**Ducted 2.2-inch FPV quadcopter for filming**

**Who needs it, and why**
- Pilots who film in homes, shops and at events, close to people. They need guarded propellers and a full-quality camera.
- We sell through hobby dealers, who compare prices every season and want craft that can be repaired. This is a middle-priced product, and cost matters.
- 20,000 a year.

**What it must do**
- Full thrust of 1.7 N at each rotor.
- 6.6 minutes on one pack, at a mean draw of 55 W.
- Camera angle set by hand, from level to at least 35 degrees up.
- In a hover, no more than a tenth of the rotors' vibration reaches the camera.
- After a 1 m/s bump into a wall it flies on, with nothing broken.
- Light all round, with the colour chosen on the craft.
- Propellers changed without tools; one hexagon key for every screw.

**What it must work with**
- Battery: three cells, 11.1 V, 550 mAh, 75C, 28.6 x 58 x 16.5 mm, 43 g, XT30 plug.
- Video unit: 33.5 mm square, 13 mm high, M2 holes on a 25.5 mm square, 10 W, about 16 g.
- Its camera: 20 mm wide, 23.3 mm high, 25.5 mm long, two M2 holes a side 16 mm apart, about 16 g.
- Two video antennas on 3 mm stems, about 2 g each.
- The pilot's 2.4 GHz handset.

**Limits**
- 180 g ready to fly, with battery and video set.
- Within 160 x 160 mm seen from above, and 95 mm high.
- Dry but dusty places, indoors and out.

Processes and suppliers are open.

---

**Loads and room**

Four rotors at 1.7 N give 6.8 N. My mass budget is 151 g, but an estimate piece by piece comes to about 164 g, so I calculate with that. It weighs 1.61 N, so full thrust is 4.2 times the weight and a hover takes 0.40 N a rotor. A 1 m/s bump carries 0.5 x 0.164 x 1² = 0.08 J.

I put the motors at ±33.2 mm, 66.4 mm apart. The lips of neighbouring ducts, 67.2 mm across, then just merge, and the craft is 133.6 mm wide. That leaves room for antennas and battery leads behind.

**Motors above, propellers below**

The usual layout stands each motor on struts under its propeller. The struts sit in the fast air, and thrust pulls the propeller off its shaft, so it needs screws or a much tighter grip. I hang the motors from a plate above the ducts instead. Thrust now pushes each hub against the motor bell, and a push-on propeller only has to hold the torque, which is to be tested. The arms cross the slower air at the inlet.

The layers follow: battery under the ducts, flight board between ducts and plate, camera and video unit on top. The price is that the 28.6 mm battery lies in the outflow. It covers roughly 9% of each rear duct's outlet and hardly any of the front ones.

The battery sits 12 mm behind the centre: 43 g x 12 mm = 516 g·mm against the camera's 16.4 g x about 43 mm = 705. The antennas roughly make up the rest.

**Torque for 1.7 N**

A blade estimate puts 1.7 N at 10.6 mN·m and 50,000 rpm. I choose a bought 1104 stator wound for 7200 rpm/V, which gives 60/(2π x 7200) = 1.33 mN·m per ampere. Full thrust takes 8 A. The motor is good for 8 mN·m continuously and 14 at peak, and a hover needs about 2.5. No gearing is needed.

Thrust passes from the hub to the bell, through the press fit to the shaft, and from the shaft's step onto the inner ring of a 1.5 x 4 x 2 bearing. The E-clip at the far end only keeps the rotor from dropping out. Clips of this kind can spread at such speeds, so its hold has to be tested up to the no-load speed on a full 12.6 V pack, 91,000 rpm. If it spreads, a closed collar must replace it. The bearings are shielded against dust.

The propellers are moulded polycarbonate. At 50,000 rpm a 0.26 g blade with its centre 14 mm out pulls with 0.00026 x 0.014 x 5236² = 100 N. That is about 10 MPa over a root section of some 10 mm²; bending and fatigue still have to be worked out. The blade is therefore about 1.9 mm thick where it leaves the hub, and 1.1 mm further out. A thinner blade would give more thrust for its torque.

**Keeping the blade off the duct**

The tips run at 27.9 mm in a 28.8 mm bore, a gap of 0.9 mm. The plate has to protect it. Each arm is 4.2 x 2 mm and about 25 mm long from its root to the motor's axis. At 1.7 N its stress is 43 N·mm / 2.8 mm³ = 15 MPa, so stiffness decides. With a modulus of 7 GPa and a fixed root, the arm tips by 0.028 rad, which moves the blades about 0.4 mm sideways. The same arm moulded in damp nylon, at about 1.5 GPa, would let the blade strike. Rails between front and rear pads add some stiffness.

Woven carbon, which gives this kind of plate its name, is several times stiffer. It also costs more, and conducts electricity just above the soldered board. I take phenolic laminate, routed from sheet, which leaves 0.5 mm of the gap. Whether tolerances and the blades' stretch fit into that must be calculated before release.

The ducts are one PA6 moulding, so the four bores keep their places and one tool makes them all. The outer arcs are solid because they take the knocks; the webs between them are cored to save mass. Four pylons carry the plate on M2 screws in brass inserts, and three pins locate it.

**A camera that must not feel the rotors**

Soft mounts under the camera alone would carry 16 g. The mass of the whole head, about 50 g with video unit, antennas and cage, allows stiffer mounts at the same frequency. So tray, video unit and cage become one head on four silicone dampers. At an estimated 1.2 N/mm each sideways, √(4800/0.05)/2π gives about 50 Hz; I allow for 60. The rotors hover near 390 Hz, so 1/((390/60)² − 1), about a fortieth, gets through before damping. No screw bridges the dampers.

The camera's upper screws are its pivot. The lower ones run in slots of 16 mm radius whose ends stop the tilt at 0 and 40 degrees, and all four clamp it. Cage and tray are moulded PA6. Openings in the roof and walls let air reach the 10 W video unit. The antennas sit in a TPU mount that can bend.

**Wires and current**

One 37 mm board holds the processor, receiver and four speed controllers. It is turned 45 degrees so that its edges face the motors and its corners the pylons. Motor wires run under the arms and are soldered to the board's underside.

The battery leads pass beside the rear pylon, outside the blades' circles. A cable tie and a clip take their pull. The six-wire video harness has a slack loop, so that it pulls little on the head. A small board behind the centre feeds the lights. It has its own controller and a button beside the battery leads; each press brings the next colour.

**Assembly and repair**

The flight board's nuts are pressed into the plate first. Then come the motors and the flight board, the motor wires are soldered on from below, and the duct frame follows from the same side. The head is built separately and lowered on; the dampers' tails are pulled through the plate. Harness and camera are plugged in through the empty hood, and the camera is clamped last. After a test run without propellers, these are pushed on and the battery is strapped in. To open the cage, the head must come off its dampers.

**Verdicts**

- Thrust, 1.7 N a rotor: to be tested. The torque is there for short bursts, but the blade estimate leaves out the battery in the outflow.
- Flight time, 6.6 minutes: missed in practice. 6.1 Wh at 55 W lasts 6.7 minutes to an empty pack, and 5.3 with a fifth left. To keep that fifth, 6.6 minutes takes 6.6/60 x 55/(0.8 x 11.1) = 0.68 Ah, and more once the pack's own weight raises the draw: will the buyer allow such a pack, at least 10 g heavier, or accept 5.3 minutes?
- Camera angle: met, 0 to 40 degrees against 0 to 35, by hand once its four screws are loosened.
- Vibration: to be tested; about a fortieth sideways by calculation, against a tenth. The vertical direction isn't worked out yet, and must be before release.
- Bump: missed by calculation, and still to be tested. If the duct gives at an estimated 24 N/mm, it moves 2.6 mm and the blades rub. The ducts need a soft, translucent bumper outside the light strip that keeps this below 0.5 mm, since full thrust already takes 0.4 mm of the 0.9 mm gap, and tolerances take more. That allows at most 24 x 0.5 = 12 N, so the bumper must yield by at least 0.08 J / 12 N = 7 mm; whether the 13 mm a side within the size limit is enough, with the lights showing through and the camera's view clear, has to be tested.
- Lights: met all round; the strip's 6 mm gap at the rear lies between two lit ducts. Choosing the colour on the craft: met, by the button on the light board, pressed with a fingernail while the motors are disarmed.
- Propellers without tools: pushed on by hand, with the battery out; grip and removal to be tested.
- One key: met only with a ball-ended 1.5 mm key. The rear frame screw lies under the roof, and below 18 degrees of tilt the lower camera screws lie behind the motor pads.
- Battery, video unit, camera and antennas: met in size; the battery has about 0.5 mm of play between the walls of its slot, the video unit a well 34 mm long and 13.3 mm high, the camera cheeks 20 mm apart, and the 3 mm stems sockets of 2.8 mm that grip them. Whether the air carries off the video unit's 10 W has to be tested.
- Handset: 2.4 GHz receiver on the board; range to be tested.
- Mass: to be weighed with the bumper; 151 g budgeted and about 164 g estimated without it. That leaves it 16 g, or at most 6 g with the larger pack.
- Size: met, about 137 x 134 mm and 82 mm high, or up to 160 x 160 mm with the bumper; the limits are 160 x 160 and 95 mm.
- Dust: shielded bearings, no other seals; to be tested.
- Guarded propellers: the ducts cover the blade tips from the side, but are open above and below. Will the buyer allow that close to people, or must grilles be added?
- Repair: possible with the key; motors, flight board, light board and light strip also take an iron.
- Cost at 20,000 a year: not costed; parts and tools must be priced before release.

The currents decide two more things. Small motor plugs would make repair quick, but they are rated at 1 A a contact and would carry about 2 A in a hover and 10.5 A for seconds; they could overheat and stop a motor in the air. So the motor wires are soldered, and to the board's underside, as no iron reaches into the 4 mm between board and plate. Changing a motor takes an iron, with the ducts off. With all four motors at their peak the pack would give 42 A, above its own 75 x 0.55 = 41 A and the XT30's 30 A. Full throttle must stay short, and the flight board caps the pack's current at 30 A. That is 333 W at 11.1 V, and 1.7 N on all four rotors takes 4 x 0.0106 x 5236 = 222 W at the shafts. The video unit and the lights take 12 W of the rest. Whether the losses fit into the 99 W left, so that all rotors still reach 1.7 N, has to be tested.

The model that follows doesn't have the bumper yet. It can't be released before the bumper is in, and the buyer has chosen between the larger pack and the shorter flight and decided on the grilles.

design.py (build123d, millimetres) builds the pieces and their assembly, and ends with product, the parts list, where each made piece names the folder of its shop programs. Its other words: bodies: what moves as one, the first standing still; joins: how the copies of a body hold; joints: a tree, each at 0 in the pose drawn; holds_by: the pair that keeps a setting, or hand, or load; flexible: thin and springy; stops: copies that meet at the end of a range; cables: drawn only; order: each copy with the way it comes from, and how far; show: about six seconds of the product at work; yearly: how many are made in a year; spec: the ratings, loads, sizes and flows of such a product; drives: what moves each axis; balances: it walks, flies, swims or balances; tolerances: datums, sizes and fits that matter, by piece. Part 1 of 2:

FILE: design.py
"""Ducted 2.2-inch filming quadcopter, three cells. The nose points to -y."""
import functools
from math import atan2, cos, degrees, hypot, radians, sin, sqrt, tan

from build123d import *


BASE = (Align.CENTER, Align.CENTER, Align.MIN)
SIDES = (-1, 1)
DRAFT = 1.0
M2, M2_PITCH, M2_CLEAR, M2_PILOT, KEY = 2.0, 0.4, 2.2, 1.6, 1.5

# Rotors: place, hand (1 is anticlockwise from above) and the angle of the first blade
MOTOR_AT = 33.2
ROTORS = {"front left": (-1, -1, 1, -58), "front right": (1, -1, -1, -46), "rear right": (1, 1, 1, 31), "rear left": (-1, 1, -1, -118)}

# Battery, pad and strap
STRAP_W, STRAP_T, STRAP_BULGE = 10.0, 1.0, 23.4
BUCKLE_WIRE, BUCKLE_L, BUCKLE_LEAN, BUCKLE_X, BUCKLE_Z = 1.0, 5.6, 20, -18.9, 10.4
BATTERY_W, BATTERY_L, BATTERY_H, BATTERY_Y = 28.6, 58.0, 16.5, 12.0  # 3S 550 mAh, set back to balance the camera
PAD_W, PAD_L, PAD_T, PAD_CORNER = 14.0, 24.0, 1.0, 2.0
XT30_W, XT30_H, XT30_L, XT30_PITCH, XT30_NOSE, XT30_WALL, LEAD_D, LEAD_STUB = 10.2, 5.2, 7.0, 5.0, 5.0, 0.7, 2.3, 3.0  # Amass XT30U on 18 AWG leads

# Duct frame
DUCT_Z = STRAP_T + BATTERY_H + PAD_T
DUCT_H, LIP_T, WALL = 5.5, 0.8, 1.1
DECK_Z = DUCT_Z + DUCT_H
LIP_Z = DECK_Z - LIP_T
BORE_R, THROAT_H, FLARE_R, FLARE_END = 28.8, 1.4, 4.2, 32.4
LIP_R, WEB_R, STRIP_T, STRIP_GAP = 33.6, 19.0, 1.2, 6.0
OPENING_FROM, OPENING_TO = 39.5, 51.0
PYLON_IN = 20.4
PYLON = [(22.6, 33.5, 5.5, 2.2), (25.0, 30.4, 5.2, 2.5), (27.5, 27.7, 5.0, 2.7), (31.0, 26.0, 4.8, 2.8), (35.2, 25.2, 4.6, 2.8)]  # height, nose, half widths inside and at the nose
PYLON_ROOM = [(22.0, 31.0, 3.7, 1.0), (25.0, 28.4, 3.6, 1.1), (27.5, 26.2, 3.5, 1.3), (30.0, 25.0, 3.4, 1.3)]
FRAME_SCREW_AT, INSERT_D, INSERT_DEPTH = 22.8, 3.0, 3.8
GUIDE_D, GUIDE_PLAY, GUIDE_H, GUIDES = 1.4, 0.3, 1.5, [(21.8, 3.0), (-21.8, 3.0), (3.0, -21.8)]
TUB_W, TUB_L, BAY_D = 14.4, 26.0, 8.6  # battery seat, and a round bay for the capacitor
SLOT_W, SLOT_WALL, SLOT_L, SLOT_Z = 29.0, 1.4, 19.0, 11.0
STRAP_SLOT_X, STRAP_SLOT_W = 16.9, 1.6
AERIAL_Y, AERIAL_HOLE = -37.5, 0.7  # keeps the aerial's tip out of the ducts
SOLID_FROM = 18.0  # the ducts' outer arcs take the knocks, and are solid; only the webs are cored out
CLIP_Y, CLIP_GAP, CLIP_POST, CLIP_H, CLIP_BEAD = 53.6, 2.0, (2.6, 1.6), 8.6, 0.2  # grips the battery leads, one above the other

# Carbon plate
PLATE_Z, PLATE_T = PYLON[-1][0], 2.0
PLATE_TOP = PLATE_Z + PLATE_T
MOTOR_PCD, CLIP_HOLE = 9.0, 4.0  # four M2 on a 9 mm circle
PAD_TIP, PAD_R, RAIL_IN, RAIL_OUT = 8.2, 3.2, 35.2, 38.2
ARM_AND_PAD = [(26.2, 27.6, 5.0), (26.2, MOTOR_AT + 1.2, PAD_R), (MOTOR_AT, MOTOR_AT + PAD_TIP, PAD_R), (MOTOR_AT + PAD_TIP, MOTOR_AT, PAD_R), (RAIL_OUT, 30.0, 3.0)]  # x, y, corner radius
PLATE_FRONT = [(13.8, -25.4, 3.5), (18.0, -19.4, 1.5)]
PLATE_REAR = [(14.2, 15.6, 2.0), (12.6, 31.0, 4.0), (4.4, 35.0, 3.0)]
TIE_Y, TIE_PITCH, TIE_W, TIE_T, TIE_HEAD = 32.0, 5.6, 1.8, 0.8, (3.4, 3.2, 2.6)  # a cable tie takes the pull on the battery leads
RAIL_WINDOW = [(25.2, 3.6, 1.5), (17.5, 13.0, 2.0), (30.8, 26.3, 4.0), (RAIL_IN, 26.3, 1.5)]
PLATE_WINDOW, PLATE_WINDOW_R = 21.0, 6.0

# Motor 1104, 7200 rpm/V; heights run from the base's face toward the propeller
BASE_D, BASE_T, BASE_CHAMFER, SCALLOP_R = 12.6, 2.0, 0.5, 2.4
SEAT_D, TUBE_D, TUBE_TOP, TUBE_BORE = 5.8, 4.97, 7.3, 3.2
BEARING_D, BEARING_W, BEARING_RACE, BALL_D, SHAFT_D = 4.0, 2.0, 2.5, 0.6, 1.5  # 681X ZZ
STATOR_D, STATOR_H, STATOR_BORE, STATOR_Z, TEETH = 11.0, 4.0, 5.0, 3.1, 9
YOKE_D, TOOTH_W, SHOE_T, SLOT_GAP = 6.2, 1.0, 0.4, 0.9
COIL_W, COIL_RISE, COIL_IN, COIL_OUT = 2.2, 0.55, 3.2, 5.0
TAIL_FROM, TAIL_TO, TAIL_W, TAIL_Z, PHASE_D = 4.7, 5.6, 3.2, 1.0, 1.0
BELL_D, RING_BORE, RING_Z, RING_H = 14.4, 12.9, 2.6, 6.0
POLES, MAGNET_BORE, MAGNET_ARC, MAGNET_H, BOND = 12, 11.3, 24, 4.4, 0.04
CROWN_BORE, FINGER_H, POCKET_ARC, RING_FIT = 11.5, 1.0, 24.6, 0.04  # the bell's crown centres the ring, and seats and spaces the magnets, whose adhesive locks ring and bell together
RECESS_Z, BELL_T, BELL_CHAMFER, NOSE_D, NOSE_H, COLLAR_D, COLLAR_Z = 8.0, 1.0, 0.5, 5.0, 0.5, 3.4, 7.5
VENTS, VENT_R, VENT_W, VENT_ARC = 5, 4.4, 2.6, 22
PRESS_FIT, LEAD_IN, SEAT_LEAD = 0.01, 0.15, 0.1
BELL_BORE, SHAFT_FIT = 2.0, 0.02  # an H7/s6 press fit; the shaft is stepped up to the smallest reamer
WASHER_D, WASHER_T, END_PLAY = 2.4, 0.2, 0.15
CLIP_D, CLIP_T, CLIP_RELIEF, GROOVE_D, GROOVE_W, GROOVE_LAND = 2.9, 0.3, 2.1, 1.2, 0.35, 0.65  # E-clip DIN 6799 1.2 and its groove
GROOVE_Z = -WASHER_T - END_PLAY - CLIP_T
SHAFT_TAIL = GROOVE_LAND - GROOVE_Z
BEARING_SEAT = BEARING_D - PRESS_FIT
BELL_Z = RING_Z + RING_H
HUB_Z = BELL_Z + BELL_T + NOSE_H
MAGNET_SEAT = STATOR_Z + (STATOR_H + MAGNET_H) / 2

# Propeller 2.2 x 1.8 inch; heights run up from the hub's underside
HUB_D, HUB_H, BLADES, CAMBER = 6.0, 5.5, 3, 0.05
HUB_BORE, RIBS, RIB_W, RIB_BORE, RIB_BAND, RIB_L = 1.8, 3, 0.2, 1.44, 0.035, 4.6  # only these crush ribs touch the round 1.5 mm shaft; they stand tall enough to give before the hub does
EDGE_T, HEEL_TAPER, BEVEL_L = 0.2, 0.1, 0.8
SHAFT_END = HUB_Z + HUB_H
# The root is thick, and lies on the line along which the blade pulls at speed
BLADE = [(1.8, -2.0, 0.7, 2.2, 3.1, 2.0), (5.0, -1.1, 0.7, 5.0, 4.7, 1.6), (8.5, -0.5, 0.7, 7.6, 4.9, 1.3), (12.0, -0.3, 0.6, 8.7, 4.9, 1.1),  # station, trailing edge (y, z), leading edge (y, z), thickness
         (16.0, -0.4, 0.6, 8.4, 4.4, 1.1), (20.0, -0.9, 0.6, 6.8, 3.5, 1.1), (24.0, -1.6, 0.6, 4.7, 2.6, 1.1), (27.8, -2.4, 0.7, 2.4, 1.8, 1.1)]
AEROFOIL = [(0.02, 0.5), (0.08, 0.88), (0.3, 1.0), (0.55, 0.97)]  # a round nose: share of the chord behind it, and of the thickness

# Dampers and tray. Only the four balls join the head to the plate: 1.2 N/mm each sideways, so about 60 Hz under rotors that hover at 390 Hz
DAMPER_NECK, DAMPER_BALL, DAMPER_FLANGE, DAMPER_HOLLOW, DAMPER_BORE, BALL_H, FLANGE_T = 3.8, 6.2, 5.2, 3.0, 2.0, 4.0, 0.9
BARB_L, PULL_D, PULL_L = 2.4, 2.2, 4.0  # a cone and a tail, to pull the damper through the plate
DAMPERS = [(s * x, y) for x, y in ((9.6, -22.0), (8.6, 28.8)) for s in SIDES]
FRONT_POST, REAR_POST = (14.3, -17.7), (11.6, 22.9)
TRAY_POSTS = [(s * x, y) for x, y in (FRONT_POST, REAR_POST) for s in SIDES]
TRAY_T, TRAY_FLOOR, SKIRT_Z, SKIRT_T, WELL_PLAY = 1.2, 39.1, 38.2, 1.0, 0.25
TRAY_DECK = PLATE_TOP + BALL_H
SEAM_Z = TRAY_DECK + TRAY_T
TRAY_HALF = [(13.8, -26.4), (19.0, -19.9), (19.0, -12.4), (16.8, -10.0), (16.8, 14.0), (18.8, 16.4), (18.6, 20.4), (12.8, 27.4), (11.8, 32.0), (5.6, 32.0), (4.4, 26.0), (3.5, 20.8)]
TRAY_WINDOW, HARNESS_NOTCH, HARNESS_NOTCH_Y, HEAD_SINK = (21.0, 25.0), 12.0, -16.5, 0.4  # the notch is open to the front, so the harness needs no threading
SCREW_SEAT_Z = TRAY_FLOOR + HEAD_SINK

# Video unit: 33.5 mm square, M2 holes on a 25.5 mm square
VIDEO_W, VIDEO_H, VIDEO_Y, STACK = 33.5, 13.0, 2.5, 25.5
VIDEO_Z = TRAY_FLOOR + TRAY_T
VIDEO_HOLES = [(a * STACK / 2, VIDEO_Y + b * STACK / 2) for a in SIDES for b in SIDES]
CORNER_W, CORNER_H, FIN_PITCH, FIN_GAP, FIN_DEPTH, FIN_GAPS, PANEL = 6.6, 4.2, 2.2, 1.5, 2.6, 9, 13.0
HARNESS_X, HARNESS_Z, COAX_X, COAX_D, FEED_X, FEED_D = -2.6, 4.2, 5.0, 1.5, 4.6, 1.1  # sockets
COAX_SOCKET, FEED_PLUG_D, FEED_PLUG_IN = (5.6, 4.25, 2.9), 2.0, 2.0
COAX_COIL = [((1.0, -23.4, 49.0), (1, 0.1, 0.4)), ((6.3, -24.2, 51.0), (1, 0, 0.2)), ((10.8, -19.8, 52.2), (0, 1, 0.1)), ((6.3, -15.3, 52.4), (-1, 0, 0)),  # place and heading
             ((-6.3, -15.3, 51.6), (-1, 0, -0.1)), ((-10.8, -18.8, 48.9), (0, -0.8, -0.6)), ((-6.2, -22.2, 46.2), (1, 0, 0)), ((1.0, -20.8, 45.6), (1, 0.4, -0.2))]

# Cage
ROOF_Z, ROOF_T, ROOF_CHAMFER, TAIL_Y, TAIL_RISE = 53.6, 2.0, 0.6, 22.6, 9
ROOF_HALF = [(12.8, -27.9), (19.0, -19.9), (19.0, -12.4), (15.6, -8.8), (15.6, 13.0), (18.9, 16.6), (18.6, 20.0), (15.1, 21.7), (12.2, 26.2), (9.3, 31.8)]
DRIVER_NOTCH = [(2.0, -24.8), (3.2, -20.6)]  # over the front frame screw
WINDOW_HALVES = [[*DRIVER_NOTCH, (8.5, -20.6), (14.6, -13.7), (8.1, -8.4)], [(6.5, -5.3), (6.5, 9.3)], [(7.3, 12.3), (11.5, 16.4), (7.5, 21.4)]]
SIDE_WINDOW = [(9.6, -4.7), (12.4, -7.0), (12.4, 12.6), (9.6, 9.9)]
ROOM_HALF = [(9.0, -29.0), (9.0, -26.0), (12.5, -26.0), (17.6, -19.4), (17.6, -5.0)]
PILLAR = [(17.1, 16.7), (18.7, 16.9), (18.5, 19.9), (15.2, 21.4), (15.2, 19.7), (17.1, 19.7)]
LOUVRES, LOUVRE_H, LOUVRE_PITCH, LOUVRE_FROM, LOUVRE_TO, NOTCH_X = 3, 1.9, 3.3, -25.6, -15.0, 18.1
POST_D, PILOT_DEPTH = 4.2, 5.1
PILOT_Z = VIDEO_Z + VIDEO_H - CORNER_H
HOOD_Y, HOOD_Z, HOOD_RISE, HOOD_T = -46.0, 66.3, 9, 1.4
CHEEK_IN, CHEEK_OUT, CHEEK_DRAFT, POCKET_DEPTH, RIM_W = 10.0, 13.8, 0.6, 1.2, 2.2
CHEEK_BEVEL, HOOD_BEVEL, HEAD_SEAT_W, HEAD_SEAT_DEPTH = 1.2, 0.5, 4.4, 1.8
HOOD_HALF = [(CHEEK_OUT, -45.0), (CHEEK_OUT, -6.9), (12.6, -5.2), (5.6, 0.0)]  # across, and below the crown
HOOD_SHOULDER, HOOD_CROWN, HOOD_BACK, HOOD_BACK_LEAN, BROW_Y = 5.0, 5.2, -27.3, 20, -50.5
CHEEK = [(-26.6, 42.4), (-25.9, 42.4), (-25.9, 55.0), (-30.6, 68.0), (-49.8, 68.0), (-52.8, 61.0), (-55.8, 55.5), (-58.8, 39.8), (-46.5, 31.0), (-30.0, 30.4), (-27.2, 37.0)]
CHEEK_ROUND = 4.0
POCKET = [(-29.5, 37.5), (-29.5, 54.8), (-51.0, 58.0), (-53.6, 54.6), (-56.2, 40.8), (-45.8, 33.0), (-31.4, 32.5)]
HOOD_WINDOW_HALF = [(4.0, -41.3), (4.0, -34.0), (1.8, -31.8)]
GILLS, GILL_X, GILL_Y, GILL_PITCH, GILL_L, GILL_W, GILL_ANGLE = 3, 8.0, -33.4, 2.4, 3.2, 1.0, 40

# Camera: 20 mm wide, two M2 holes a side, 16 mm apart; the upper one is the pivot. Below 18 degrees the lower screws lie behind the motor pads, and take a ball-ended key
PIVOT_Y, PIVOT_Z, CAMERA_HOLES, TILT, TILT_MAX = -36.0, 51.5, 16.0, 23, 40
CAMERA_H, CAMERA_BACK, CAMERA_FRONT, CAMERA_BOSS, CAMERA_THREAD = 23.3, 7.5, 6.0, 0.2, 2.5
BARREL_D, SURROUND_D, SURROUND_W, SURROUND_L, LENS_FRONT, LENS_D, LENS_DEPTH = 17.0, 21.5, 19.0, 4.0, 18.0, 14.6, 1.6

# Antennas and their mount
ANTENNA_ROOT, ANTENNA_RAKE, ANTENNA_SPLAY = (6.1, 27.2, 47.0), 38, 15
STEM_D, STEM_L, NECK_D, NECK_L, CAP_D, CAP_L, CAP_TAPER, CAP_FOOT = 3.0, 33.0, 4.8, 2.6, 13.6, 15.0, 4.6, 12.0
FLUTES, FLUTE_W, FLUTE_L, FLUTE_DEPTH, CAP_SEAM = 4, 1.6, 8.0, 0.7, 0.3
FLUTE_TURNS = (15, 35)
SOCKET_W, SOCKET_H, SOCKET_L, SOCKET_BORE, FEED_GROOVE, SOCKET_Y = 6.0, 7.0, 9.0, 2.8, 1.4, 24.4  # the stem stops on the step to the feed's groove
SOCKET_BANDS = [-0.9, 0.9, 3.0, 4.6, 6.4, 9.0]  # level distances from the stem's end: three cradles under it and two bridges over it, which a plain mould forms
SOCKET_MOUTH, SLEEVE_D, GUSSET_Z, MOUNT_WEB = 3.4, 6.5, 51.0, 1.4
GUSSET = [(7.0, SOCKET_Y), (10.0, 21.4), (13.8, 24.8), (10.0, 31.4), (7.6, 31.4)]
MOUNT_KNEE = ANTENNA_ROOT[1] - (ANTENNA_ROOT[2] - SOCKET_H / 2 - SEAM_Z) / tan(radians(ANTENNA_RAKE))

# Flight board, turned 45 degrees under the plate; places on it are along its own edges
BOARD_W, BOARD_T, BOARD_CORNER, BOARD_TURN = 37.0, 1.2, 9.0, 45
GROMMET_D, GROMMET_NECK, GROMMET_TOP, GROMMET_FOOT, NOTCH_W = 4.2, 3.0, 4.0, 2.4, 2.2
BOARD_Z = PLATE_Z - GROMMET_TOP - BOARD_T
BOARD_SCREW_AT = STACK / sqrt(2)
MOTOR_PAD_AT, MOTOR_PAD_PITCH, MOTOR_DIP_L, MOTOR_DIP_H, VIDEO_SOCKET_AT = 16.2, 2.2, 4.0, 1.0, (0.0, 7.2)  # the motor wires dip under the board's edge to pads on its underside
BATTERY_PADS, BATTERY_HOLE, AERIAL_PAD, LIGHT_PADS = [(15.4, 8.3), (8.3, 15.4)], 2.5, (-3.4, -8.9), [(-7.0, 9.3), (-8.1, 8.2), (-9.2, 7.1)]
CAPACITOR_D, CAPACITOR_L, CAPACITOR_Y, CAPACITOR_PITCH, CAPACITOR_WIRE, CAPACITOR_HOLE = 6.3, 7.0, 12.4, 2.5, 0.5, 0.8
CAPACITOR_PINS = [tuple(Vector(s * CAPACITOR_PITCH / 2, CAPACITOR_Y).rotate(Axis.Z, -BOARD_TURN))[:2] for s in (1, -1)]
VIDEO_SOCKET, LIGHT_SOCKET = (8.0, 4.25, 2.9), (5.0, 4.25, 2.9)  # JST SH: wide, deep, high
SIGNAL_PITCH = 1.0
SOCKET_WALL, PLUG_IN, PLUG_OUT, PLUG_GRIP, SIGNAL_D = 0.5, 2.8, 1.5, 0.02, 0.6

# Light board, in a rimmed seat on the closed web between the rear ducts
LIGHT_NOSE_W, LIGHT_TAIL_W, LIGHT_L, LIGHT_T, LIGHT_Y, TAPE_T = 7.2, 14.0, 12.6, 0.8, 46.2, 0.5
SEAT_PLAY, SEAT_RIM, SEAT_RIM_H = 0.2, 0.8, 1.2
LIGHT_SOCKET_Y, STRIP_PADS = -3.7, [(-1.3, 5.2), (1.3, 5.2), (0.0, 5.2)]
BUTTON_AT, BUTTON_W, BUTTON_L, BUTTON_H, KNOB_D, KNOB_H = (-3.6, 2.6), 3.0, 4.0, 1.5, 1.5, 0.5  # beside the battery leads

# Screws
HEAD_D, HEAD_H, MOTOR_SCREW_L, FRAME_SCREW_L, BOARD_SCREW_L, CAGE_SCREW_L, CAGE_THREAD_L = 3.6, 1.2, 4, 5, 10, 14, 4.2
COLLAR_HEAD_D = 4.6  # the cage screws' flange
NUT_D, NUT_T, NUT_HOLE, NUT_KNURL, NUT_SHANK, INSERT_L = 4.2, 0.6, 3.2, 3.3, 1.8, 3.0


def both_halves(half):
    """The corners of an outline that is symmetric about x = 0."""
    return [*half, *[(-x, y) for x, y in reversed(half)]]


def flat(points, plane=Plane.XY):
    """A polygon in a plane, facing the way the plane does."""
    turning = sum(a[0] * b[1] - a[1] * b[0] for a, b in zip(points, [*points[1:], points[0]]))
    return Face(Wire.make_polygon([plane.from_local_coords(p) for p in (points if turning > 0 else points[::-1])]))


def level(z):
    return Plane.XY.offset(z)


def lean(height, angle=DRAFT):
    return height * tan(radians(angle))


def clover(inset, z):
    """The outline round the four ducts and the webs between them, inset from the lip."""
    reach = sqrt((LIP_R + WEB_R) ** 2 - MOTOR_AT ** 2)
    share = (LIP_R - inset) / (LIP_R + WEB_R)
    near, far = MOTOR_AT * (1 - share), MOTOR_AT + reach * share
    corner = MOTOR_AT + (LIP_R - inset) / sqrt(2)
    quarter = [Edge.make_three_point_arc((far, -near, z), (MOTOR_AT + reach - WEB_R - inset, 0, z), (far, near, z)),
               Edge.make_three_point_arc((far, near, z), (corner, corner, z), (near, far, z))]
    return Face(Wire([edge.rotate(Axis.Z, 90 * k) for k in range(4) for edge in quarter]))


def duct_air(grow=0.0):
    """The air in one duct: a short throat that flares to the lip. With grow, the back of its wall."""
    throat = (BORE_R + grow + lean(THROAT_H), DUCT_Z + THROAT_H)
    with BuildPart() as air:
        with BuildSketch(Plane.XZ):
            with BuildLine():
                foot, mouth = (BORE_R + grow, DUCT_Z), (FLARE_END, DECK_Z - grow)
                Polyline(mouth, (FLARE_END, DECK_Z + 1), (0, DECK_Z + 1), (0, DUCT_Z), foot, throat)
                RadiusArc(throat, mouth, FLARE_R - grow)
            make_face()
        revolve(axis=Axis.Z)
    return air.part


def pylon(rows, inside, corner):
    """A post that flares from the plate down into the junction of two ducts, on the +x side."""
    sections = []
    for z, nose, wide, narrow in rows:
        back = inside + lean(z - rows[-1][0], 0.7)
        section = flat([(back, -wide), (nose, -narrow), (nose, narrow), (back, wide)], level(z))
        sections.append(section.fillet_2d(corner, section.vertices()).outer_wire())
    return Solid.make_loft(sections)


def pylon_room():
    return pylon(PYLON_ROOM, PYLON_IN + WALL, 0.8)


def tub(grow, z):
    """The well in the middle of the deck, down to z."""
    with BuildPart() as well:
        with BuildSketch(level(DECK_Z)):
            RectangleRounded(TUB_W + 2 * grow, TUB_L + 2 * grow, 2 + grow)
            with Locations((0, CAPACITOR_Y)):
                Circle(BAY_D / 2 + grow)
        extrude(amount=z - DECK_Z, taper=DRAFT)
    return well.part


def web_opening():
    """The triangular opening between two lips and the web that joins them, on the +x side."""
    with BuildSketch() as opening:
        with Locations(((OPENING_FROM + OPENING_TO) / 2, 0)):
            Rectangle(OPENING_TO - OPENING_FROM, MOTOR_AT / 2)
        with Locations((MOTOR_AT, MOTOR_AT), (MOTOR_AT, -MOTOR_AT)):
            Circle(LIP_R - 0.4, mode=Mode.SUBTRACT)
        fillet(opening.vertices().group_by(Axis.X)[-1], 0.6)
        fillet(opening.vertices().group_by(Axis.X)[0], 0.4)
    return opening.sketch


def light_outline(grow=0.0):
    """The light board tapers as the web does."""
    with BuildSketch() as outline:
        add(flat(both_halves([(LIGHT_NOSE_W / 2, -LIGHT_L / 2), (LIGHT_TAIL_W / 2, LIGHT_L / 2)])))
        fillet(outline.vertices(), 1)
        if grow:
            offset(amount=grow)
    return outline.sketch


def lead_clip():
    """Two posts with a bead at the tip of each; the leads are pushed down between them."""
    with BuildPart() as clip:
        with BuildSketch(level(DECK_Z - LIP_T / 2)):
            with Locations((0, CLIP_Y)):
                with GridLocations(CLIP_GAP + CLIP_POST[0], 0, 2, 1):
                    Rectangle(*CLIP_POST)
        extrude(amount=CLIP_H + LIP_T / 2, taper=CHEEK_DRAFT)
        with Locations((0, CLIP_Y, DECK_Z + CLIP_H - 0.7)):
            with GridLocations(CLIP_GAP + 2 * lean(CLIP_H, CHEEK_DRAFT) + 2 * (0.6 - CLIP_BEAD), 0, 2, 1):
                Cylinder(0.6, CLIP_POST[1] - 0.4, rotation=(90, 0, 0))
    return clip.part


def make_duct_frame():
    ducts = [(x * MOTOR_AT, y * MOTOR_AT) for x in SIDES for y in SIDES]
    skirt_lean = lean(LIP_Z - DUCT_Z)
    with BuildPart() as hollow:
        loft([clover(STRIP_T + WALL, DUCT_Z), clover(STRIP_T + WALL + skirt_lean, DECK_Z - WALL)], ruled=True)
        with Locations(*ducts):
            add(duct_air(WALL), mode=Mode.SUBTRACT)
        add(tub(WALL, DUCT_Z), mode=Mode.SUBTRACT)
        with BuildSketch(level(DUCT_Z)):
            with PolarLocations(0, 4):
                with Locations((SOLID_FROM, SOLID_FROM)):
                    Rectangle(2 * LIP_R, 2 * LIP_R, align=Align.MIN)
        extrude(amount=DUCT_H, taper=-DRAFT, mode=Mode.SUBTRACT)
        with PolarLocations(0, 4):
            add(pylon_room())
    with BuildPart() as frame:
        extrude(clover(0, LIP_Z), LIP_T, dir=(0, 0, 1))
        fillet(frame.edges().group_by(Axis.Z)[-1], LIP_R - FLARE_END - 0.6)
        loft([clover(STRIP_T + skirt_lean, DUCT_Z), clover(STRIP_T, LIP_Z)], ruled=True)
        with Locations(*ducts):
            add(duct_air(), mode=Mode.SUBTRACT)
        with PolarLocations(0, 4):
            add(pylon(PYLON, PYLON_IN, 1.6))
        # The light board's flat seat with its rim, and the clip behind it
        with BuildSketch(level(DECK_Z + SEAT_RIM_H)):
            with Locations((0, LIGHT_Y)):
                add(light_outline(SEAT_PLAY + SEAT_RIM))
        extrude(amount=-SEAT_RIM_H - DUCT_H / 2)
        add(lead_clip())
        with BuildSketch(level(DECK_Z)):
            with Locations((0, LIGHT_Y)):
                add(light_outline(SEAT_PLAY))
        extrude(amount=SEAT_RIM_H, mode=Mode.SUBTRACT)
        add(hollow.part, mode=Mode.SUBTRACT)
        add(tub(0, DUCT_Z + WALL), mode=Mode.SUBTRACT)
        fillet([e for e in frame.edges() if abs(e.center().Z - DUCT_Z - WALL) < 0.01 and abs(e.center().X) < TUB_W / 2 and abs(e.center().Y) < CAPACITOR_Y + BAY_D / 2], WALL / 2)
        # Openings in three webs, slots for the strap and a hole for the aerial
        with BuildSketch(level(DECK_Z)):
            with PolarLocations(0, 3, 180, 270):
                add(web_opening())
            with GridLocations(2 * STRAP_SLOT_X, 0, 2, 1):
                RectangleRounded(STRAP_SLOT_W, STRAP_W + 1, 0.4)
            with Locations((0, AERIAL_Y)):
                Circle(AERIAL_HOLE / 2)
        extrude(amount=THROAT_H - DUCT_H, mode=Mode.SUBTRACT)
        # The two walls of the battery slot
        with BuildSketch(level(LIP_Z)):
            with GridLocations(SLOT_W + SLOT_WALL, 0, 2, 1):
                Rectangle(SLOT_WALL, SLOT_L)
        extrude(amount=SLOT_Z - LIP_Z, taper=0.6)
        # Seats for the nuts, and the three guide pins
        with Locations((0, 0, PLATE_Z)):
            with PolarLocations(FRAME_SCREW_AT, 4):
                Hole(INSERT_D / 2, INSERT_DEPTH)
            with Locations(*GUIDES):
                Cone(GUIDE_D / 2, GUIDE_D / 2 - lean(GUIDE_H, 5), GUIDE_H, align=BASE)
    return frame.part


def make_light_strip():
    with BuildPart() as strip:
        extrude(clover(0, DUCT_Z), LIP_Z - DUCT_Z, dir=(0, 0, 1))
        fillet(strip.edges().group_by(Axis.Z)[0], STRIP_T / 2)
        loft([clover(STRIP_T + lean(LIP_Z - DUCT_Z), DUCT_Z), clover(STRIP_T, LIP_Z)], ruled=True, mode=Mode.SUBTRACT)
        with Locations((0, OPENING_TO, DUCT_Z)):
            Box(STRIP_GAP, WEB_R, DUCT_H, align=BASE, mode=Mode.SUBTRACT)
    return strip.part


def plate_holes():
    """The plate's holes as {diameter: places}."""
    motors = [(x * MOTOR_AT, y * MOTOR_AT) for x, y, *_ in ROTORS.values()]
    screws = [p for x, y in motors for p in cross(MOTOR_PCD / 2, x, y)] + cross(FRAME_SCREW_AT) + [(s * TIE_PITCH / 2, TIE_Y) for s in SIDES]
    return {round(GUIDE_D + GUIDE_PLAY, 1): GUIDES, M2_CLEAR: screws, NUT_HOLE: cross(BOARD_SCREW_AT), DAMPER_NECK: DAMPERS, CLIP_HOLE: motors}


def cross(radius, x=0.0, y=0.0):
    return [(x + radius, y), (x, y + radius), (x - radius, y), (x, y - radius)]


def rounded(corners):
    """A face from corners (x, y, radius)."""
    with BuildSketch() as shape:
        with BuildLine():
            FilletPolyline(*[c[:2] for c in corners], radius=[c[2] for c in corners], close=True)
        make_face()
    return shape.sketch


def plate_outline():
    front = lambda corners: [(x, -y, r) for x, y, r in corners]
    left = lambda corners: [(-x, y, r) for x, y, r in reversed(corners)]
    half = [*PLATE_FRONT, *front(ARM_AND_PAD), *reversed(ARM_AND_PAD), *PLATE_REAR]
    window = [*RAIL_WINDOW, *front(reversed(RAIL_WINDOW))]
    with BuildSketch() as outline:
        add(rounded(half + left(half)))
        add([rounded(window), rounded(left(window))], mode=Mode.SUBTRACT)
        RectangleRounded(PLATE_WINDOW, PLATE_WINDOW, PLATE_WINDOW_R, mode=Mode.SUBTRACT)
    return outline.sketch


def make_carbon_plate():
    with BuildPart() as plate:
        extrude(plate_outline(), PLATE_T)
        for d, places in plate_holes().items():
            with Locations(*places):
                Cylinder(d / 2, PLATE_T, align=BASE, mode=Mode.SUBTRACT)
    return plate.part


def turned(profile):
    """The half section (radius, height) of a round piece, to revolve about z."""
    return flat(profile, Plane.XZ)


def ring(outer, inner, z0, z1):
    return turned([(inner / 2, z0), (outer / 2, z0), (outer / 2, z1), (inner / 2, z1)])


def base_outside():
    """The base's outer profile as (radius, height), from the end of its tube down."""
    return [(TUBE_D / 2 - LEAD_IN, TUBE_TOP), (TUBE_D / 2, TUBE_TOP - LEAD_IN), (TUBE_D / 2, STATOR_Z), (SEAT_D / 2, STATOR_Z), (SEAT_D / 2, BASE_T),
            (BASE_D / 2 - BASE_CHAMFER, BASE_T), (BASE_D / 2, BASE_T - BASE_CHAMFER), (BASE_D / 2, 0)]


def bearing_seat():
    """A seat as (radius, depth), from its lead-in to the shoulder between the bearings."""
    return [(BEARING_SEAT / 2 + SEAT_LEAD, 0), (BEARING_SEAT / 2, SEAT_LEAD), (BEARING_SEAT / 2, BEARING_W), (TUBE_BORE / 2, BEARING_W)]


def make_motor_base():
    with BuildPart() as base:
        revolve(turned([*base_outside(), *bearing_seat(), *[(r, TUBE_TOP - z) for r, z in reversed(bearing_seat())]]), Axis.Z)
        with PolarLocations(BASE_D / 2, 4, 45):
            Cylinder(SCALLOP_R, BASE_T, align=BASE, mode=Mode.SUBTRACT)
        with PolarLocations(MOTOR_PCD / 2, 4):
            Cylinder(M2 / 2, BASE_T, align=BASE, mode=Mode.SUBTRACT)
    return base.part


@functools.cache
def make_stator():
    with BuildPart() as core:
        with BuildSketch(level(STATOR_Z)):
            Circle(STATOR_D / 2)
            Circle(STATOR_D / 2 - SHOE_T, mode=Mode.SUBTRACT)
            with PolarLocations(STATOR_D / 2, TEETH, 180 / TEETH):
                Rectangle(4 * SHOE_T, SLOT_GAP, mode=Mode.SUBTRACT)
            with PolarLocations(0, TEETH):
                Rectangle((STATOR_D - SHOE_T) / 2, TOOTH_W, align=(Align.MIN, Align.CENTER))
            Circle(YOKE_D / 2)
            Circle(STATOR_BORE / 2, mode=Mode.SUBTRACT)
        extrude(amount=STATOR_H)
    return core.part


def make_winding():
    """Nine coils, the wires that link them, and the sleeve where the three leads leave, toward +x."""
    with BuildPart() as coil:
        with BuildSketch(Plane.YZ.offset(COIL_IN)):
            with Locations((0, STATOR_Z + STATOR_H / 2)):
                SlotOverall(STATOR_H + 2 * COIL_RISE, COIL_W, rotation=90)
                Rectangle(TOOTH_W, STATOR_H, mode=Mode.SUBTRACT)
        extrude(amount=COIL_OUT - COIL_IN - 0.05)
    with BuildPart() as winding:
        revolve(ring(2 * COIL_IN + 0.8, 2 * COIL_IN - 0.2, STATOR_Z - 0.5, STATOR_Z - 0.1), Axis.Z)
        with PolarLocations(0, TEETH):
            add(coil.part)
        with Locations(((TAIL_FROM + TAIL_TO) / 2, 0, TAIL_Z - PHASE_D / 2)):
            Box(TAIL_TO - TAIL_FROM, TAIL_W, STATOR_Z - COIL_RISE + 0.15 - TAIL_Z + PHASE_D / 2, align=BASE)
    return winding.part


def make_bearing_outer():
    with BuildPart() as outer:
        revolve(ring(BEARING_D, BEARING_RACE, 0, BEARING_W), Axis.Z)
        with Locations((0, 0, BEARING_W / 2)):
            Torus(BEARING_RACE / 2 + 0.1, BALL_D / 2, mode=Mode.SUBTRACT)
    return outer.part


def make_bearing_inner():
    """The inner ring with its row of balls, which runs in the outer ring's groove."""
    with BuildPart() as inner:
        revolve(ring(BEARING_RACE, SHAFT_D, 0, BEARING_W), Axis.Z)
        with Locations((0, 0, BEARING_W / 2)):
            Torus(BEARING_RACE / 2 + 0.1, BALL_D / 2)
    return inner.part


def bell_outside():
    """The bell's outer profile as (radius, height), from its nose to the flux ring."""
    face = BELL_Z + BELL_T
    return [(NOSE_D / 2, HUB_Z), (NOSE_D / 2, face), (BELL_D / 2 - BELL_CHAMFER, face), (BELL_D / 2, face - BELL_CHAMFER), (BELL_D / 2, BELL_Z)]


def make_motor_bell():
    # Each finished rotor is spun, and trimmed with a dab of balancing putty inside the crown
    spigot, tips = (RING_BORE + RING_FIT) / 2, MAGNET_SEAT - FINGER_H
    with BuildPart() as bell:
        revolve(turned([*bell_outside(), (spigot, BELL_Z), (spigot, tips + LEAD_IN), (spigot - LEAD_IN, tips), (CROWN_BORE / 2, tips), (CROWN_BORE / 2, RECESS_Z), (COLLAR_D / 2, RECESS_Z),
                        (COLLAR_D / 2, COLLAR_Z), (BELL_BORE / 2, COLLAR_Z), (BELL_BORE / 2, HUB_Z - LEAD_IN), (BELL_BORE / 2 + LEAD_IN, HUB_Z)]), Axis.Z)
        # A pocket for the end of each magnet leaves twelve fingers
        for k in range(POLES):
            revolve(ring(BELL_D, STATOR_D, tips, MAGNET_SEAT).rotate(Axis.Z, k * 360 / POLES - POCKET_ARC / 2), Axis.Z, POCKET_ARC, mode=Mode.SUBTRACT)
        with BuildSketch(level(HUB_Z)):
            for k in range(VENTS):
                SlotArc(Edge.make_circle(VENT_R, start_angle=-VENT_ARC / 2, end_angle=VENT_ARC / 2).rotate(Axis.Z, k * 360 / VENTS), VENT_W)
        extrude(amount=RECESS_Z - HUB_Z, mode=Mode.SUBTRACT)
    return bell.part


def make_flux_ring():
    with BuildPart() as flux:
        revolve(ring(BELL_D, RING_BORE, RING_Z, BELL_Z), Axis.Z)
        chamfer(flux.edges().filter_by(GeomType.CIRCLE).group_by(Axis.Z)[0], LEAD_IN)
    return flux.part


def make_magnet():
    with BuildPart() as magnet:
        revolve(ring(RING_BORE - BOND, MAGNET_BORE, MAGNET_SEAT - MAGNET_H, MAGNET_SEAT).rotate(Axis.Z, -MAGNET_ARC / 2), Axis.Z, MAGNET_ARC)
    return magnet.part


def shaft_steps():
    """The bearings' journal, the bell's seat and the propeller's seat as (diameter, from, to)."""
    return [(SHAFT_D, -SHAFT_TAIL, TUBE_TOP), (BELL_BORE + SHAFT_FIT, TUBE_TOP, HUB_Z), (SHAFT_D, HUB_Z, SHAFT_END)]


def make_motor_shaft():
    with BuildPart() as shaft:
        for diameter, start, end in shaft_steps():
            with Locations((0, 0, start)):
                Cylinder(diameter / 2, end - start, align=BASE)
        chamfer([shaft.edges().filter_by(GeomType.CIRCLE).sort_by(Axis.Z)[end] for end in (0, -1)], LEAD_IN)
        revolve(ring(2 * SHAFT_D, GROOVE_D, GROOVE_Z, GROOVE_Z + GROOVE_W), Axis.Z, mode=Mode.SUBTRACT)
    return shaft.part


def make_shaft_washer():
    with BuildPart() as washer:
        revolve(ring(WASHER_D, SHAFT_D + 0.05, -WASHER_T, 0), Axis.Z)
    return washer.part


def make_shaft_clip():
    with BuildPart() as clip:
        revolve(ring(CLIP_D, GROOVE_D, GROOVE_Z, GROOVE_Z + CLIP_T), Axis.Z)
        with Locations((-CLIP_D / 2, 0)):
            Box(CLIP_D, GROOVE_D - 0.2, CLIP_D, mode=Mode.SUBTRACT)
        # Two reliefs leave three prongs on a bow that springs
        for s in SIDES:
            revolve(ring(CLIP_RELIEF, GROOVE_D / 2, GROOVE_Z, GROOVE_Z + CLIP_T).rotate(Axis.Z, s * 60 - 35), Axis.Z, 70, mode=Mode.SUBTRACT)
    return clip.part


def camber_line(row, share):
    """A point of a blade's mean line, from the trailing edge (0) to the leading edge (1)."""
    x, y0, z0, y1, z1, _ = row
    return Vector(x, y0 + (y1 - y0) * share, z0 + (z1 - z0) * share + 4 * CAMBER * (y1 - y0) * share * (1 - share))


def blade_section(row):
    """One curve over the back, round the nose and along the face; then the two bevels and the trailing edge."""
    _, y0, z0, y1, z1, thick = row
    chord = hypot(y1 - y0, z1 - z0)
    point = lambda side, back, t: camber_line(row, 1 - back) + Vector(0, 0, side * t / 2 * chord / (y1 - y0))
    half = [*[(back, share * thick) for back, share in AEROFOIL], (1 - BEVEL_L / chord, thick - HEEL_TAPER)]
    stations = [*[(1, *p) for p in reversed(half)], (0, 0, 0), *[(-1, *p) for p in half]]
    curve = Edge.make_spline([point(*p) for p in stations], parameters=[-side * sqrt(back) for side, back, _ in stations])
    return Wire([curve, *Wire.make_polygon([curve @ 1, point(-1, 1, EDGE_T), point(1, 1, EDGE_T), curve @ 0], close=False).edges()])


@functools.cache
def make_propeller_ccw():
    with BuildPart() as propeller:
        Cylinder(HUB_D / 2, HUB_H, align=BASE)
        with PolarLocations(0, BLADES):
            add(Solid.make_loft([blade_section(row) for row in BLADE]))
        revolve(turned([(0, 0), (HUB_BORE / 2, 0), (HUB_BORE / 2, HUB_H - 2 * LEAD_IN), (HUB_BORE / 2 + LEAD_IN, HUB_H), (0, HUB_H)]), Axis.Z, mode=Mode.SUBTRACT)
        with BuildPart() as ribs:
            revolve(turned([(RIB_BORE / 2, 0), (HUB_BORE, 0), (HUB_BORE, HUB_H - 3 * LEAD_IN), (HUB_BORE / 2, HUB_H - 3 * LEAD_IN), (RIB_BORE / 2, RIB_L)]), Axis.Z)
            with BuildSketch():
                with PolarLocations(0, RIBS, 180):
                    Rectangle(HUB_BORE, RIB_W, align=(Align.MIN, Align.CENTER))
            extrude(amount=HUB_H, mode=Mode.INTERSECT)
    return propeller.part


def make_propeller_cw():
    with BuildPart() as propeller:
        add(make_propeller_ccw())
        mirror(about=Plane.XZ, mode=Mode.REPLACE)
    return propeller.part


def make_damper():
    """A hollow ball with a neck at each end: a coned flange above the tray, a solid barb and a tail under the plate; z = 0 is the plate's top."""
    neck, flange, bore, pull = (d / 2 for d in (DAMPER_NECK, DAMPER_FLANGE, DAMPER_BORE, PULL_D))
    top, barb = BALL_H + TRAY_T, -PLATE_T - BARB_L
    with BuildPart() as damper:
        with BuildSketch(Plane.XZ):
            with BuildLine():
                Polyline((bore, 0), (0, 0), (0, barb - PULL_L), (pull, barb - PULL_L), (pull, barb), (flange, -PLATE_T - 0.4), (flange, -PLATE_T), (neck, -PLATE_T), (neck, 0), (flange - 0.3, 0))
                ThreePointArc((flange - 0.3, 0), (DAMPER_BALL / 2, BALL_H / 2), (flange - 0.3, BALL_H))
                Polyline((flange - 0.3, BALL_H), (neck, BALL_H), (neck, top), (flange, top), (flange, top + 0.25), (neck - 0.15, top + FLANGE_T), (bore, top + FLANGE_T), (bore, BALL_H))
                ThreePointArc((bore, BALL_H), (DAMPER_HOLLOW / 2, BALL_H / 2), (bore, 0))
            make_face()
        revolve(axis=Axis.Z)
    return damper.part


def tray_top():
    """The tray's upper side from front to rear as (y, z): two decks, and the well of the video unit between them."""
    front, rear = (VIDEO_Y + s * (VIDEO_W / 2 + WELL_PLAY) for s in SIDES)
    return [(-50, SEAM_Z), (front, SEAM_Z), (front, VIDEO_Z), (rear, VIDEO_Z), (rear, SEAM_Z), (50, SEAM_Z)]


def make_tray():
    top = tray_top()
    front, rear = top[1][0] - TRAY_T, top[-2][0] + SKIRT_T
    with BuildPart() as tray:
        extrude(flat(both_halves(TRAY_HALF), level(SEAM_Z)), SKIRT_Z - SEAM_Z, taper=DRAFT)
        extrude(flat([*top[1:-1], (top[-2][0], ROOF_Z), (top[1][0], ROOF_Z)], Plane.YZ), VIDEO_W, both=True, mode=Mode.SUBTRACT)
        extrude(flat([(front, DECK_Z), (front, TRAY_FLOOR), (rear, TRAY_FLOOR), (rear, TRAY_DECK), (50, TRAY_DECK), (50, DECK_Z)], Plane.YZ), VIDEO_W, both=True, mode=Mode.SUBTRACT)
        # Room for the front dampers inside the skirt
        (x0, y0), (x1, y1) = TRAY_HALF[:2]
        room = [(x0 - 2 * SKIRT_T, y0 - SKIRT_T), (x1 - SKIRT_T - 0.1, y1 + SKIRT_T / 3), (x1 - SKIRT_T - 0.1, front)]
        extrude(flat(both_halves(room), level(SKIRT_Z)), TRAY_DECK - SKIRT_Z, mode=Mode.SUBTRACT)
        # Bosses under the cage's four long posts
        with Locations(*[(x, y, SCREW_SEAT_Z) for x, y in TRAY_POSTS]):
            Cone(COLLAR_HEAD_D / 2, COLLAR_HEAD_D / 2 + lean(TRAY_DECK - SCREW_SEAT_Z), TRAY_DECK - SCREW_SEAT_Z, align=BASE)
        with BuildSketch(level(SEAM_Z)):
            with Locations((0, VIDEO_Y)):
                RectangleRounded(*TRAY_WINDOW, 3)
            with Locations((0, HARNESS_NOTCH_Y)):
                RectangleRounded(HARNESS_NOTCH, VIDEO_W, 1, align=(Align.CENTER, Align.MAX))
            with Locations(*VIDEO_HOLES, *TRAY_POSTS):
                Circle(M2_CLEAR / 2)
            with Locations(*DAMPERS):
                Circle(DAMPER_NECK / 2)
        extrude(amount=SKIRT_Z - SEAM_Z, mode=Mode.SUBTRACT)
        with Locations(*[(x, y, TRAY_FLOOR) for x, y in VIDEO_HOLES + TRAY_POSTS]):
            Cylinder(COLLAR_HEAD_D / 2 + 0.2, HEAD_SINK, align=BASE, mode=Mode.SUBTRACT)
    return tray.part


def roof_line(z):
    """A face of the cage's roof from front to rear as (y, z); the tail rises over the antennas."""
    return [(-70, z), (TAIL_Y, z), (TAIL_Y + 30, z + lean(30, TAIL_RISE))]


def hood_prism(half):
    """A section (across, below the crown) drawn along the hood's rising crown."""
    way = Vector(0, -1, tan(radians(HOOD_RISE)))
    return Solid.extrude(flat(both_halves(half), Plane.XZ).translate(Vector(0, HOOD_Y, HOOD_Z) - way * 25), way * 55)


def hood_room():
    """The camera's room between the cheeks, open to the front and downward."""
    pivot = HOOD_Z - PIVOT_Z - lean(PIVOT_Y - HOOD_Y, HOOD_RISE)
    side = [(CHEEK_IN + lean(depth - pivot, CHEEK_DRAFT), -depth) for depth in (55, HOOD_SHOULDER)]
    with BuildPart() as room:
        add(hood_prism([*side, (HOOD_CROWN, -HOOD_T)]))
        split(bisect_by=Plane((0, HOOD_BACK, ROOF_Z), z_dir=(0, -1, -tan(radians(HOOD_BACK_LEAN)))))
    return room.part


def cage_room():
    """The room under the roof, inside the louvred walls."""
    with BuildPart() as room:
        extrude(flat(both_halves(ROOM_HALF), level(ROOF_Z)), DECK_Z - ROOF_Z, taper=-CHEEK_DRAFT)
    return room.part


def cheek_cuts():
    """The pocket, pivot hole and tilt slot of the +x cheek, each with a sunk seat for the screw's head."""
    with BuildPart() as cuts:
        with BuildSketch(Plane.YZ.offset(CHEEK_OUT)) as pocket:
            add(flat(POCKET))
            fillet(pocket.vertices(), RIM_W)
        extrude(amount=-POCKET_DEPTH)
        for width, depth in ((HEAD_SEAT_W, HEAD_SEAT_DEPTH), (M2_CLEAR, CHEEK_OUT - CHEEK_IN + 1)):
            with BuildSketch(Plane.YZ.offset(CHEEK_OUT)):
                with Locations((PIVOT_Y, PIVOT_Z)):
                    Circle(width / 2)
                    SlotArc(Edge.make_circle(CAMERA_HOLES, start_angle=270 - TILT_MAX + 0.3, end_angle=270 - 0.3), width)
            extrude(amount=-depth)
    return cuts.part


def hood():
    """The two cheeks and the hood over them as one block, with a window in the crown and three gills in each slope."""
    with BuildPart() as block:
        with BuildSketch(Plane.YZ) as cheek:
            add(flat(CHEEK))
            fillet([v for v in cheek.vertices() if v.X < CHEEK[3][0] and v.Y < HOOD_Z or v.Y < CHEEK[-1][1]], CHEEK_ROUND)
        extrude(amount=CHEEK_OUT, both=True)
        chamfer([e for e in block.edges().filter_by(Plane.YZ) if e.center().Y < CHEEK[-1][0] and e.bounding_box().min.Z < ROOF_Z or e.center().Y < CHEEK[4][0]], CHEEK_BEVEL)
        add(hood_prism(HOOD_HALF), mode=Mode.INTERSECT)
        brow = [(HOOD_HALF[-1][0], HOOD_Y), (CHEEK_IN + 1.2, BROW_Y - 1.3), (CHEEK_IN - 0.5, -70)]
        extrude(flat(both_halves(brow), level(HOOD_Z + 3)), -HOOD_SHOULDER - 2.2, mode=Mode.SUBTRACT)
        extrude(flat(both_halves(HOOD_WINDOW_HALF), level(HOOD_Z + 2)), ROOF_Z - HOOD_Z + 2, mode=Mode.SUBTRACT)
        crown = block.faces().sort_by(Axis.Z)[-1]
        chamfer([*crown.inner_wires()[0].edges(), *crown.outer_wire().edges().filter_by(Axis.X)], HOOD_BEVEL)
        with BuildSketch(level(HOOD_Z + 2)):
            for s in SIDES:
                with Locations(*[(s * GILL_X, GILL_Y - k * GILL_PITCH) for k in range(GILLS)]):
                    Rectangle(GILL_L, GILL_W, rotation=-s * GILL_ANGLE)
        extrude(amount=ROOF_Z - HOOD_Z + 2, mode=Mode.SUBTRACT)
    return block.part

def make_cage():
    louvres = [ROOF_Z - LOUVRE_H - k * LOUVRE_PITCH for k in range(LOUVRES)]
    with BuildPart() as cage:
        # Roof with five chamfered windows
        with BuildSketch(level(ROOF_Z)):
            add(flat(both_halves(ROOF_HALF)))
            for window in [*map(both_halves, WINDOW_HALVES), SIDE_WINDOW, [(-x, y) for x, y in SIDE_WINDOW]]:
                add(flat(window), mode=Mode.SUBTRACT)
        extrude(amount=3 * ROOF_T)
        extrude(flat([*roof_line(ROOF_Z), *reversed(roof_line(ROOF_Z + ROOF_T))], Plane.YZ), VIDEO_W, both=True, mode=Mode.INTERSECT)
        chamfer([e for e in cage.edges() if min(v.Z for v in e.vertices()) > ROOF_Z + ROOF_T - 0.01 and abs(e.center().Y - TAIL_Y) > 0.01 and abs((e % 0).Z) < 0.5], ROOF_CHAMFER)
        # Louvred front walls
        with BuildPart() as walls:
            extrude(flat(both_halves(ROOF_HALF[:4]), level(SEAM_Z)), ROOF_Z - SEAM_Z)
            with Locations(*[(0, (LOUVRE_FROM + LOUVRE_TO) / 2, z) for z in louvres]):
                Box(2 * VIDEO_W, LOUVRE_TO - LOUVRE_FROM, LOUVRE_H, align=BASE, mode=Mode.SUBTRACT)
        add(hood())
        add(cage_room(), mode=Mode.SUBTRACT)
        add(hood_room(), mode=Mode.SUBTRACT)
        add([cheek_cuts(), cheek_cuts().mirror(Plane.YZ)], mode=Mode.SUBTRACT)
        # Notched pillars at the rear corners of the video unit
        for s in SIDES:
            extrude(flat([(s * x, y) for x, y in PILLAR], level(ROOF_Z)), SEAM_Z - ROOF_Z, taper=CHEEK_DRAFT)
            with Locations(*[(s * (NOTCH_X + 1), PILLAR[2][1], z) for z in louvres]):
                Box(2, 8, LOUVRE_H, align=BASE, mode=Mode.SUBTRACT)
        # Posts for the eight screws: a clear hole for the plain shank, then a pilot for the thread
        for x, y, z in cage_posts():
            with BuildSketch(level(z)):
                with Locations((x, y)):
                    Circle(POST_D / 2)
            extrude(amount=ROOF_Z - z + (0.8 if y > TAIL_Y else 0), taper=-CHEEK_DRAFT)
            with Locations((x, y, PILOT_Z)):
                Cone(*(M2_PILOT / 2 + s * lean(PILOT_DEPTH / 2, CHEEK_DRAFT) for s in (1, -1)), PILOT_DEPTH, align=BASE, mode=Mode.SUBTRACT)
            if z < PILOT_Z:
                with Locations((x, y, z)):
                    Cone(M2_CLEAR / 2 + lean(PILOT_Z - z, CHEEK_DRAFT), M2_CLEAR / 2, PILOT_Z - z, align=BASE, mode=Mode.SUBTRACT)
    return cage.part


def cage_posts():
    """Where the cage's posts end: in the corners of the video unit, and on the tray."""
    return [(x, y, PILOT_Z) for x, y in VIDEO_HOLES] + [(x, y, SEAM_Z) for x, y in TRAY_POSTS]


def antenna_axis(side):
    rake, splay = radians(ANTENNA_RAKE), radians(ANTENNA_SPLAY)
    x, y, z = ANTENNA_ROOT
    return Axis((side * x, y, z), (side * sin(splay), cos(splay) * cos(rake), cos(splay) * sin(rake)))


def mount_underside():
    """As (y, z): level on the tray, then rising with the antennas over the rear dampers."""
    return [(0, SEAM_Z), (MOUNT_KNEE, SEAM_Z), (MOUNT_KNEE + 30, SEAM_Z + lean(30, ANTENNA_RAKE))]


def along_socket(half_section, start, end):
    """An upright section (across, above the axis), drawn along the +x antenna between two level distances from the stem's end."""
    axis = antenna_axis(1)
    ahead = Vector(axis.direction.X, axis.direction.Y)
    way = axis.direction / ahead.length
    return Solid.extrude(flat(both_halves(half_section), Plane(axis.position + way * start, x_dir=Vector(0, 0, 1).cross(ahead), z_dir=ahead)), way * (end - start))


def make_antenna_mount():
    """Each socket is one block with a sleeve, which fills the height between tray and roof on one of the cage's posts."""
    axis, (root_x, root_y, root_z), tall = antenna_axis(1), ANTENNA_ROOT, ROOF_Z - SEAM_Z
    half, foot = SOCKET_W / 2, SOCKET_W / 2 + lean(SOCKET_H / 2, 3)
    with BuildPart() as mount:
        with BuildSketch(Plane(axis.position - axis.direction * SOCKET_L, x_dir=(1, 0, 0), z_dir=(0, -1, 0))):
            with BuildLine():
                Polyline((-half, 0), (-foot, -SOCKET_H / 2), (foot, -SOCKET_H / 2), (half, 0))
                EllipticalCenterArc((0, 0), half, SOCKET_H / 2, start_angle=0, arc_size=180)
            make_face()
        extrude(amount=3 * SOCKET_L, dir=axis.direction)
        split(bisect_by=Plane(axis.position + axis.direction * SOCKET_L, z_dir=-axis.direction))
        split(bisect_by=Plane((0, SOCKET_Y, SEAM_Z), z_dir=(0, 1, -lean(1, 3))))
        extrude(flat(GUSSET, level(SEAM_Z)), GUSSET_Z - SEAM_Z, taper=DRAFT)
        # A low web ties the two sockets together
        web = [(root_y - MOUNT_WEB / 2, SEAM_Z), (root_y + MOUNT_WEB / 2, SEAM_Z), (root_y + MOUNT_WEB / 2 - 0.1, root_z + 1), (root_y - MOUNT_WEB / 2 + 0.1, root_z + 1)]
        extrude(flat(web, Plane.YZ), root_x)
        with Locations((*REAR_POST, SEAM_Z)):
            Cone(SLEEVE_D / 2 + lean(tall), SLEEVE_D / 2, tall, align=BASE)
            Cone(POST_D / 2, POST_D / 2 + lean(tall, CHEEK_DRAFT), tall, align=BASE, mode=Mode.SUBTRACT)
        extrude(flat([*mount_underside(), (MOUNT_KNEE + 30, DECK_Z), (0, DECK_Z)], Plane.YZ), VIDEO_W, both=True, mode=Mode.SUBTRACT)
        # The stem's bore, opened upward over each cradle and downward under each bridge, and the groove for the feed
        with Locations(Plane(axis.position, z_dir=axis.direction)):
            Cylinder(SOCKET_BORE / 2, SOCKET_L, align=BASE, mode=Mode.SUBTRACT)
            with Locations((0, 0, SOCKET_L - 0.4)):
                Cone(SOCKET_BORE / 2, SOCKET_MOUTH / 2, 0.4, align=BASE, mode=Mode.SUBTRACT)
        for k, band in enumerate(zip(SOCKET_BANDS, SOCKET_BANDS[1:])):
            add(along_socket([(SOCKET_BORE / 2 - 0.1, 0), (SOCKET_BORE / 2 + 0.1, (-1) ** k * SOCKET_H)], *band), mode=Mode.SUBTRACT)
        add(along_socket([(FEED_GROOVE / 2, -FEED_GROOVE / 2), (FEED_GROOVE / 2 + 0.2, SOCKET_H)], -SOCKET_L, 1), mode=Mode.SUBTRACT)
        mirror(about=Plane.YZ)
    return mount.part


def make_antenna():
    foot = STEM_L + NECK_L
    with BuildPart() as antenna:
        revolve(turned([(0, 0), (STEM_D / 2, 0), (STEM_D / 2, STEM_L), (NECK_D / 2, STEM_L), (NECK_D / 2, foot), (CAP_FOOT / 2, foot), (CAP_D / 2, foot + CAP_TAPER),
                        (CAP_D / 2 - 0.2, foot + CAP_TAPER + 0.15), (CAP_D / 2, foot + CAP_TAPER + 0.3), (CAP_D / 2 - 0.3, foot + CAP_L), (0, foot + CAP_L)]), Axis.Z)
        fillet(antenna.edges().filter_by(GeomType.CIRCLE).group_by(Axis.Z)[-1], 1.2)
        fillet([e for e in antenna.edges().filter_by(GeomType.CIRCLE) if abs(e.radius - CAP_FOOT / 2) < 0.01], 0.8)
        with BuildPart(mode=Mode.PRIVATE) as flute:
            with BuildSketch(Plane.YZ.offset(CAP_D / 2)):
                with Locations((0, foot + CAP_L)):
                    SlotOverall(2 * FLUTE_L, FLUTE_W, rotation=90)
            extrude(amount=-FLUTE_DEPTH - 0.3)
        with PolarLocations(0, FLUTES):
            add(flute.part, mode=Mode.SUBTRACT)
        # The cap's foot is two half shells, whose seam runs down to the stem
        with BuildPart(mode=Mode.PRIVATE) as seam:
            inside = [(NECK_D / 2 - CAP_SEAM, STEM_L), (NECK_D / 2 - CAP_SEAM, foot + CAP_SEAM), (CAP_FOOT / 2 - CAP_SEAM - 0.3, foot + CAP_SEAM), (CAP_FOOT / 2 - CAP_SEAM + 0.1, foot + 0.8), (CAP_D / 2 - CAP_SEAM, foot + CAP_TAPER + 0.15)]
            extrude(turned([*inside, (CAP_D, inside[-1][1]), (CAP_D, STEM_L)]), CAP_SEAM / 2, both=True)
        with PolarLocations(0, 2):
            add(seam.part, mode=Mode.SUBTRACT)
    return antenna.part


def make_video_unit():
    with BuildPart() as unit:
        with BuildSketch():
            RectangleRounded(VIDEO_W, VIDEO_W, 2)
        extrude(amount=VIDEO_H)
        chamfer(unit.edges().group_by(Axis.Z)[-1], 1.7)
        # Cooling fins run over the top and down the sides, round a plain panel
        with BuildPart(mode=Mode.PRIVATE) as gaps:
            edge, low = VIDEO_W / 2, VIDEO_H / 2 + 0.5
            section = [(PANEL / 2, VIDEO_H), (edge, VIDEO_H), (edge, low), (edge - FIN_DEPTH, low), (edge - FIN_DEPTH, VIDEO_H - FIN_DEPTH - 0.8), (edge - FIN_DEPTH - 0.8, VIDEO_H - FIN_DEPTH)]
            for k in range(FIN_GAPS):
                across = (k - FIN_GAPS // 2) * FIN_PITCH
                start = max(PANEL / 2, abs(across) + FIN_PITCH)
                extrude(flat([(start, VIDEO_H), *section[1:], (start, VIDEO_H - FIN_DEPTH)], Plane.XZ.offset(across)), FIN_GAP / 2, both=True)
        with PolarLocations(0, 4):
            add(gaps.part, mode=Mode.SUBTRACT)
        with Locations((0, 0, VIDEO_H - CORNER_H)):
            with GridLocations(VIDEO_W - CORNER_W + 0.6, VIDEO_W - CORNER_W + 0.6, 2, 2):
                Box(CORNER_W, CORNER_W, CORNER_H, align=BASE, mode=Mode.SUBTRACT)
        with GridLocations(STACK, STACK, 2, 2):
            Cylinder(M2_CLEAR / 2, VIDEO_H, align=BASE, mode=Mode.SUBTRACT)
        # Sockets for harness and camera in front and for the two antennas behind, USB-C port on one side, card slot on the other
        for x, (wide, _, high) in ((HARNESS_X, VIDEO_SOCKET), (COAX_X, COAX_SOCKET)):
            with Locations(Plane((x, -VIDEO_W / 2, HARNESS_Z), x_dir=(1, 0, 0), z_dir=(0, 1, 0))):
                Box(wide - 2 * SOCKET_WALL, high - 2 * SOCKET_WALL, PLUG_IN, align=BASE, mode=Mode.SUBTRACT)
        with Locations(*[Plane((s * FEED_X, VIDEO_W / 2, HARNESS_Z), z_dir=(0, -1, 0)) for s in SIDES]):
            Cylinder((FEED_PLUG_D - PLUG_GRIP) / 2, FEED_PLUG_IN, align=BASE, mode=Mode.SUBTRACT)
        for s, size in ((1, (8.4, 2.6)), (-1, (11.5, 1.0))):
            with BuildSketch(Plane.YZ.offset(s * VIDEO_W / 2)):
                with Locations((0, HARNESS_Z - 1)):
                    SlotOverall(*size)
            extrude(amount=-s * 5, mode=Mode.SUBTRACT)
    return unit.part
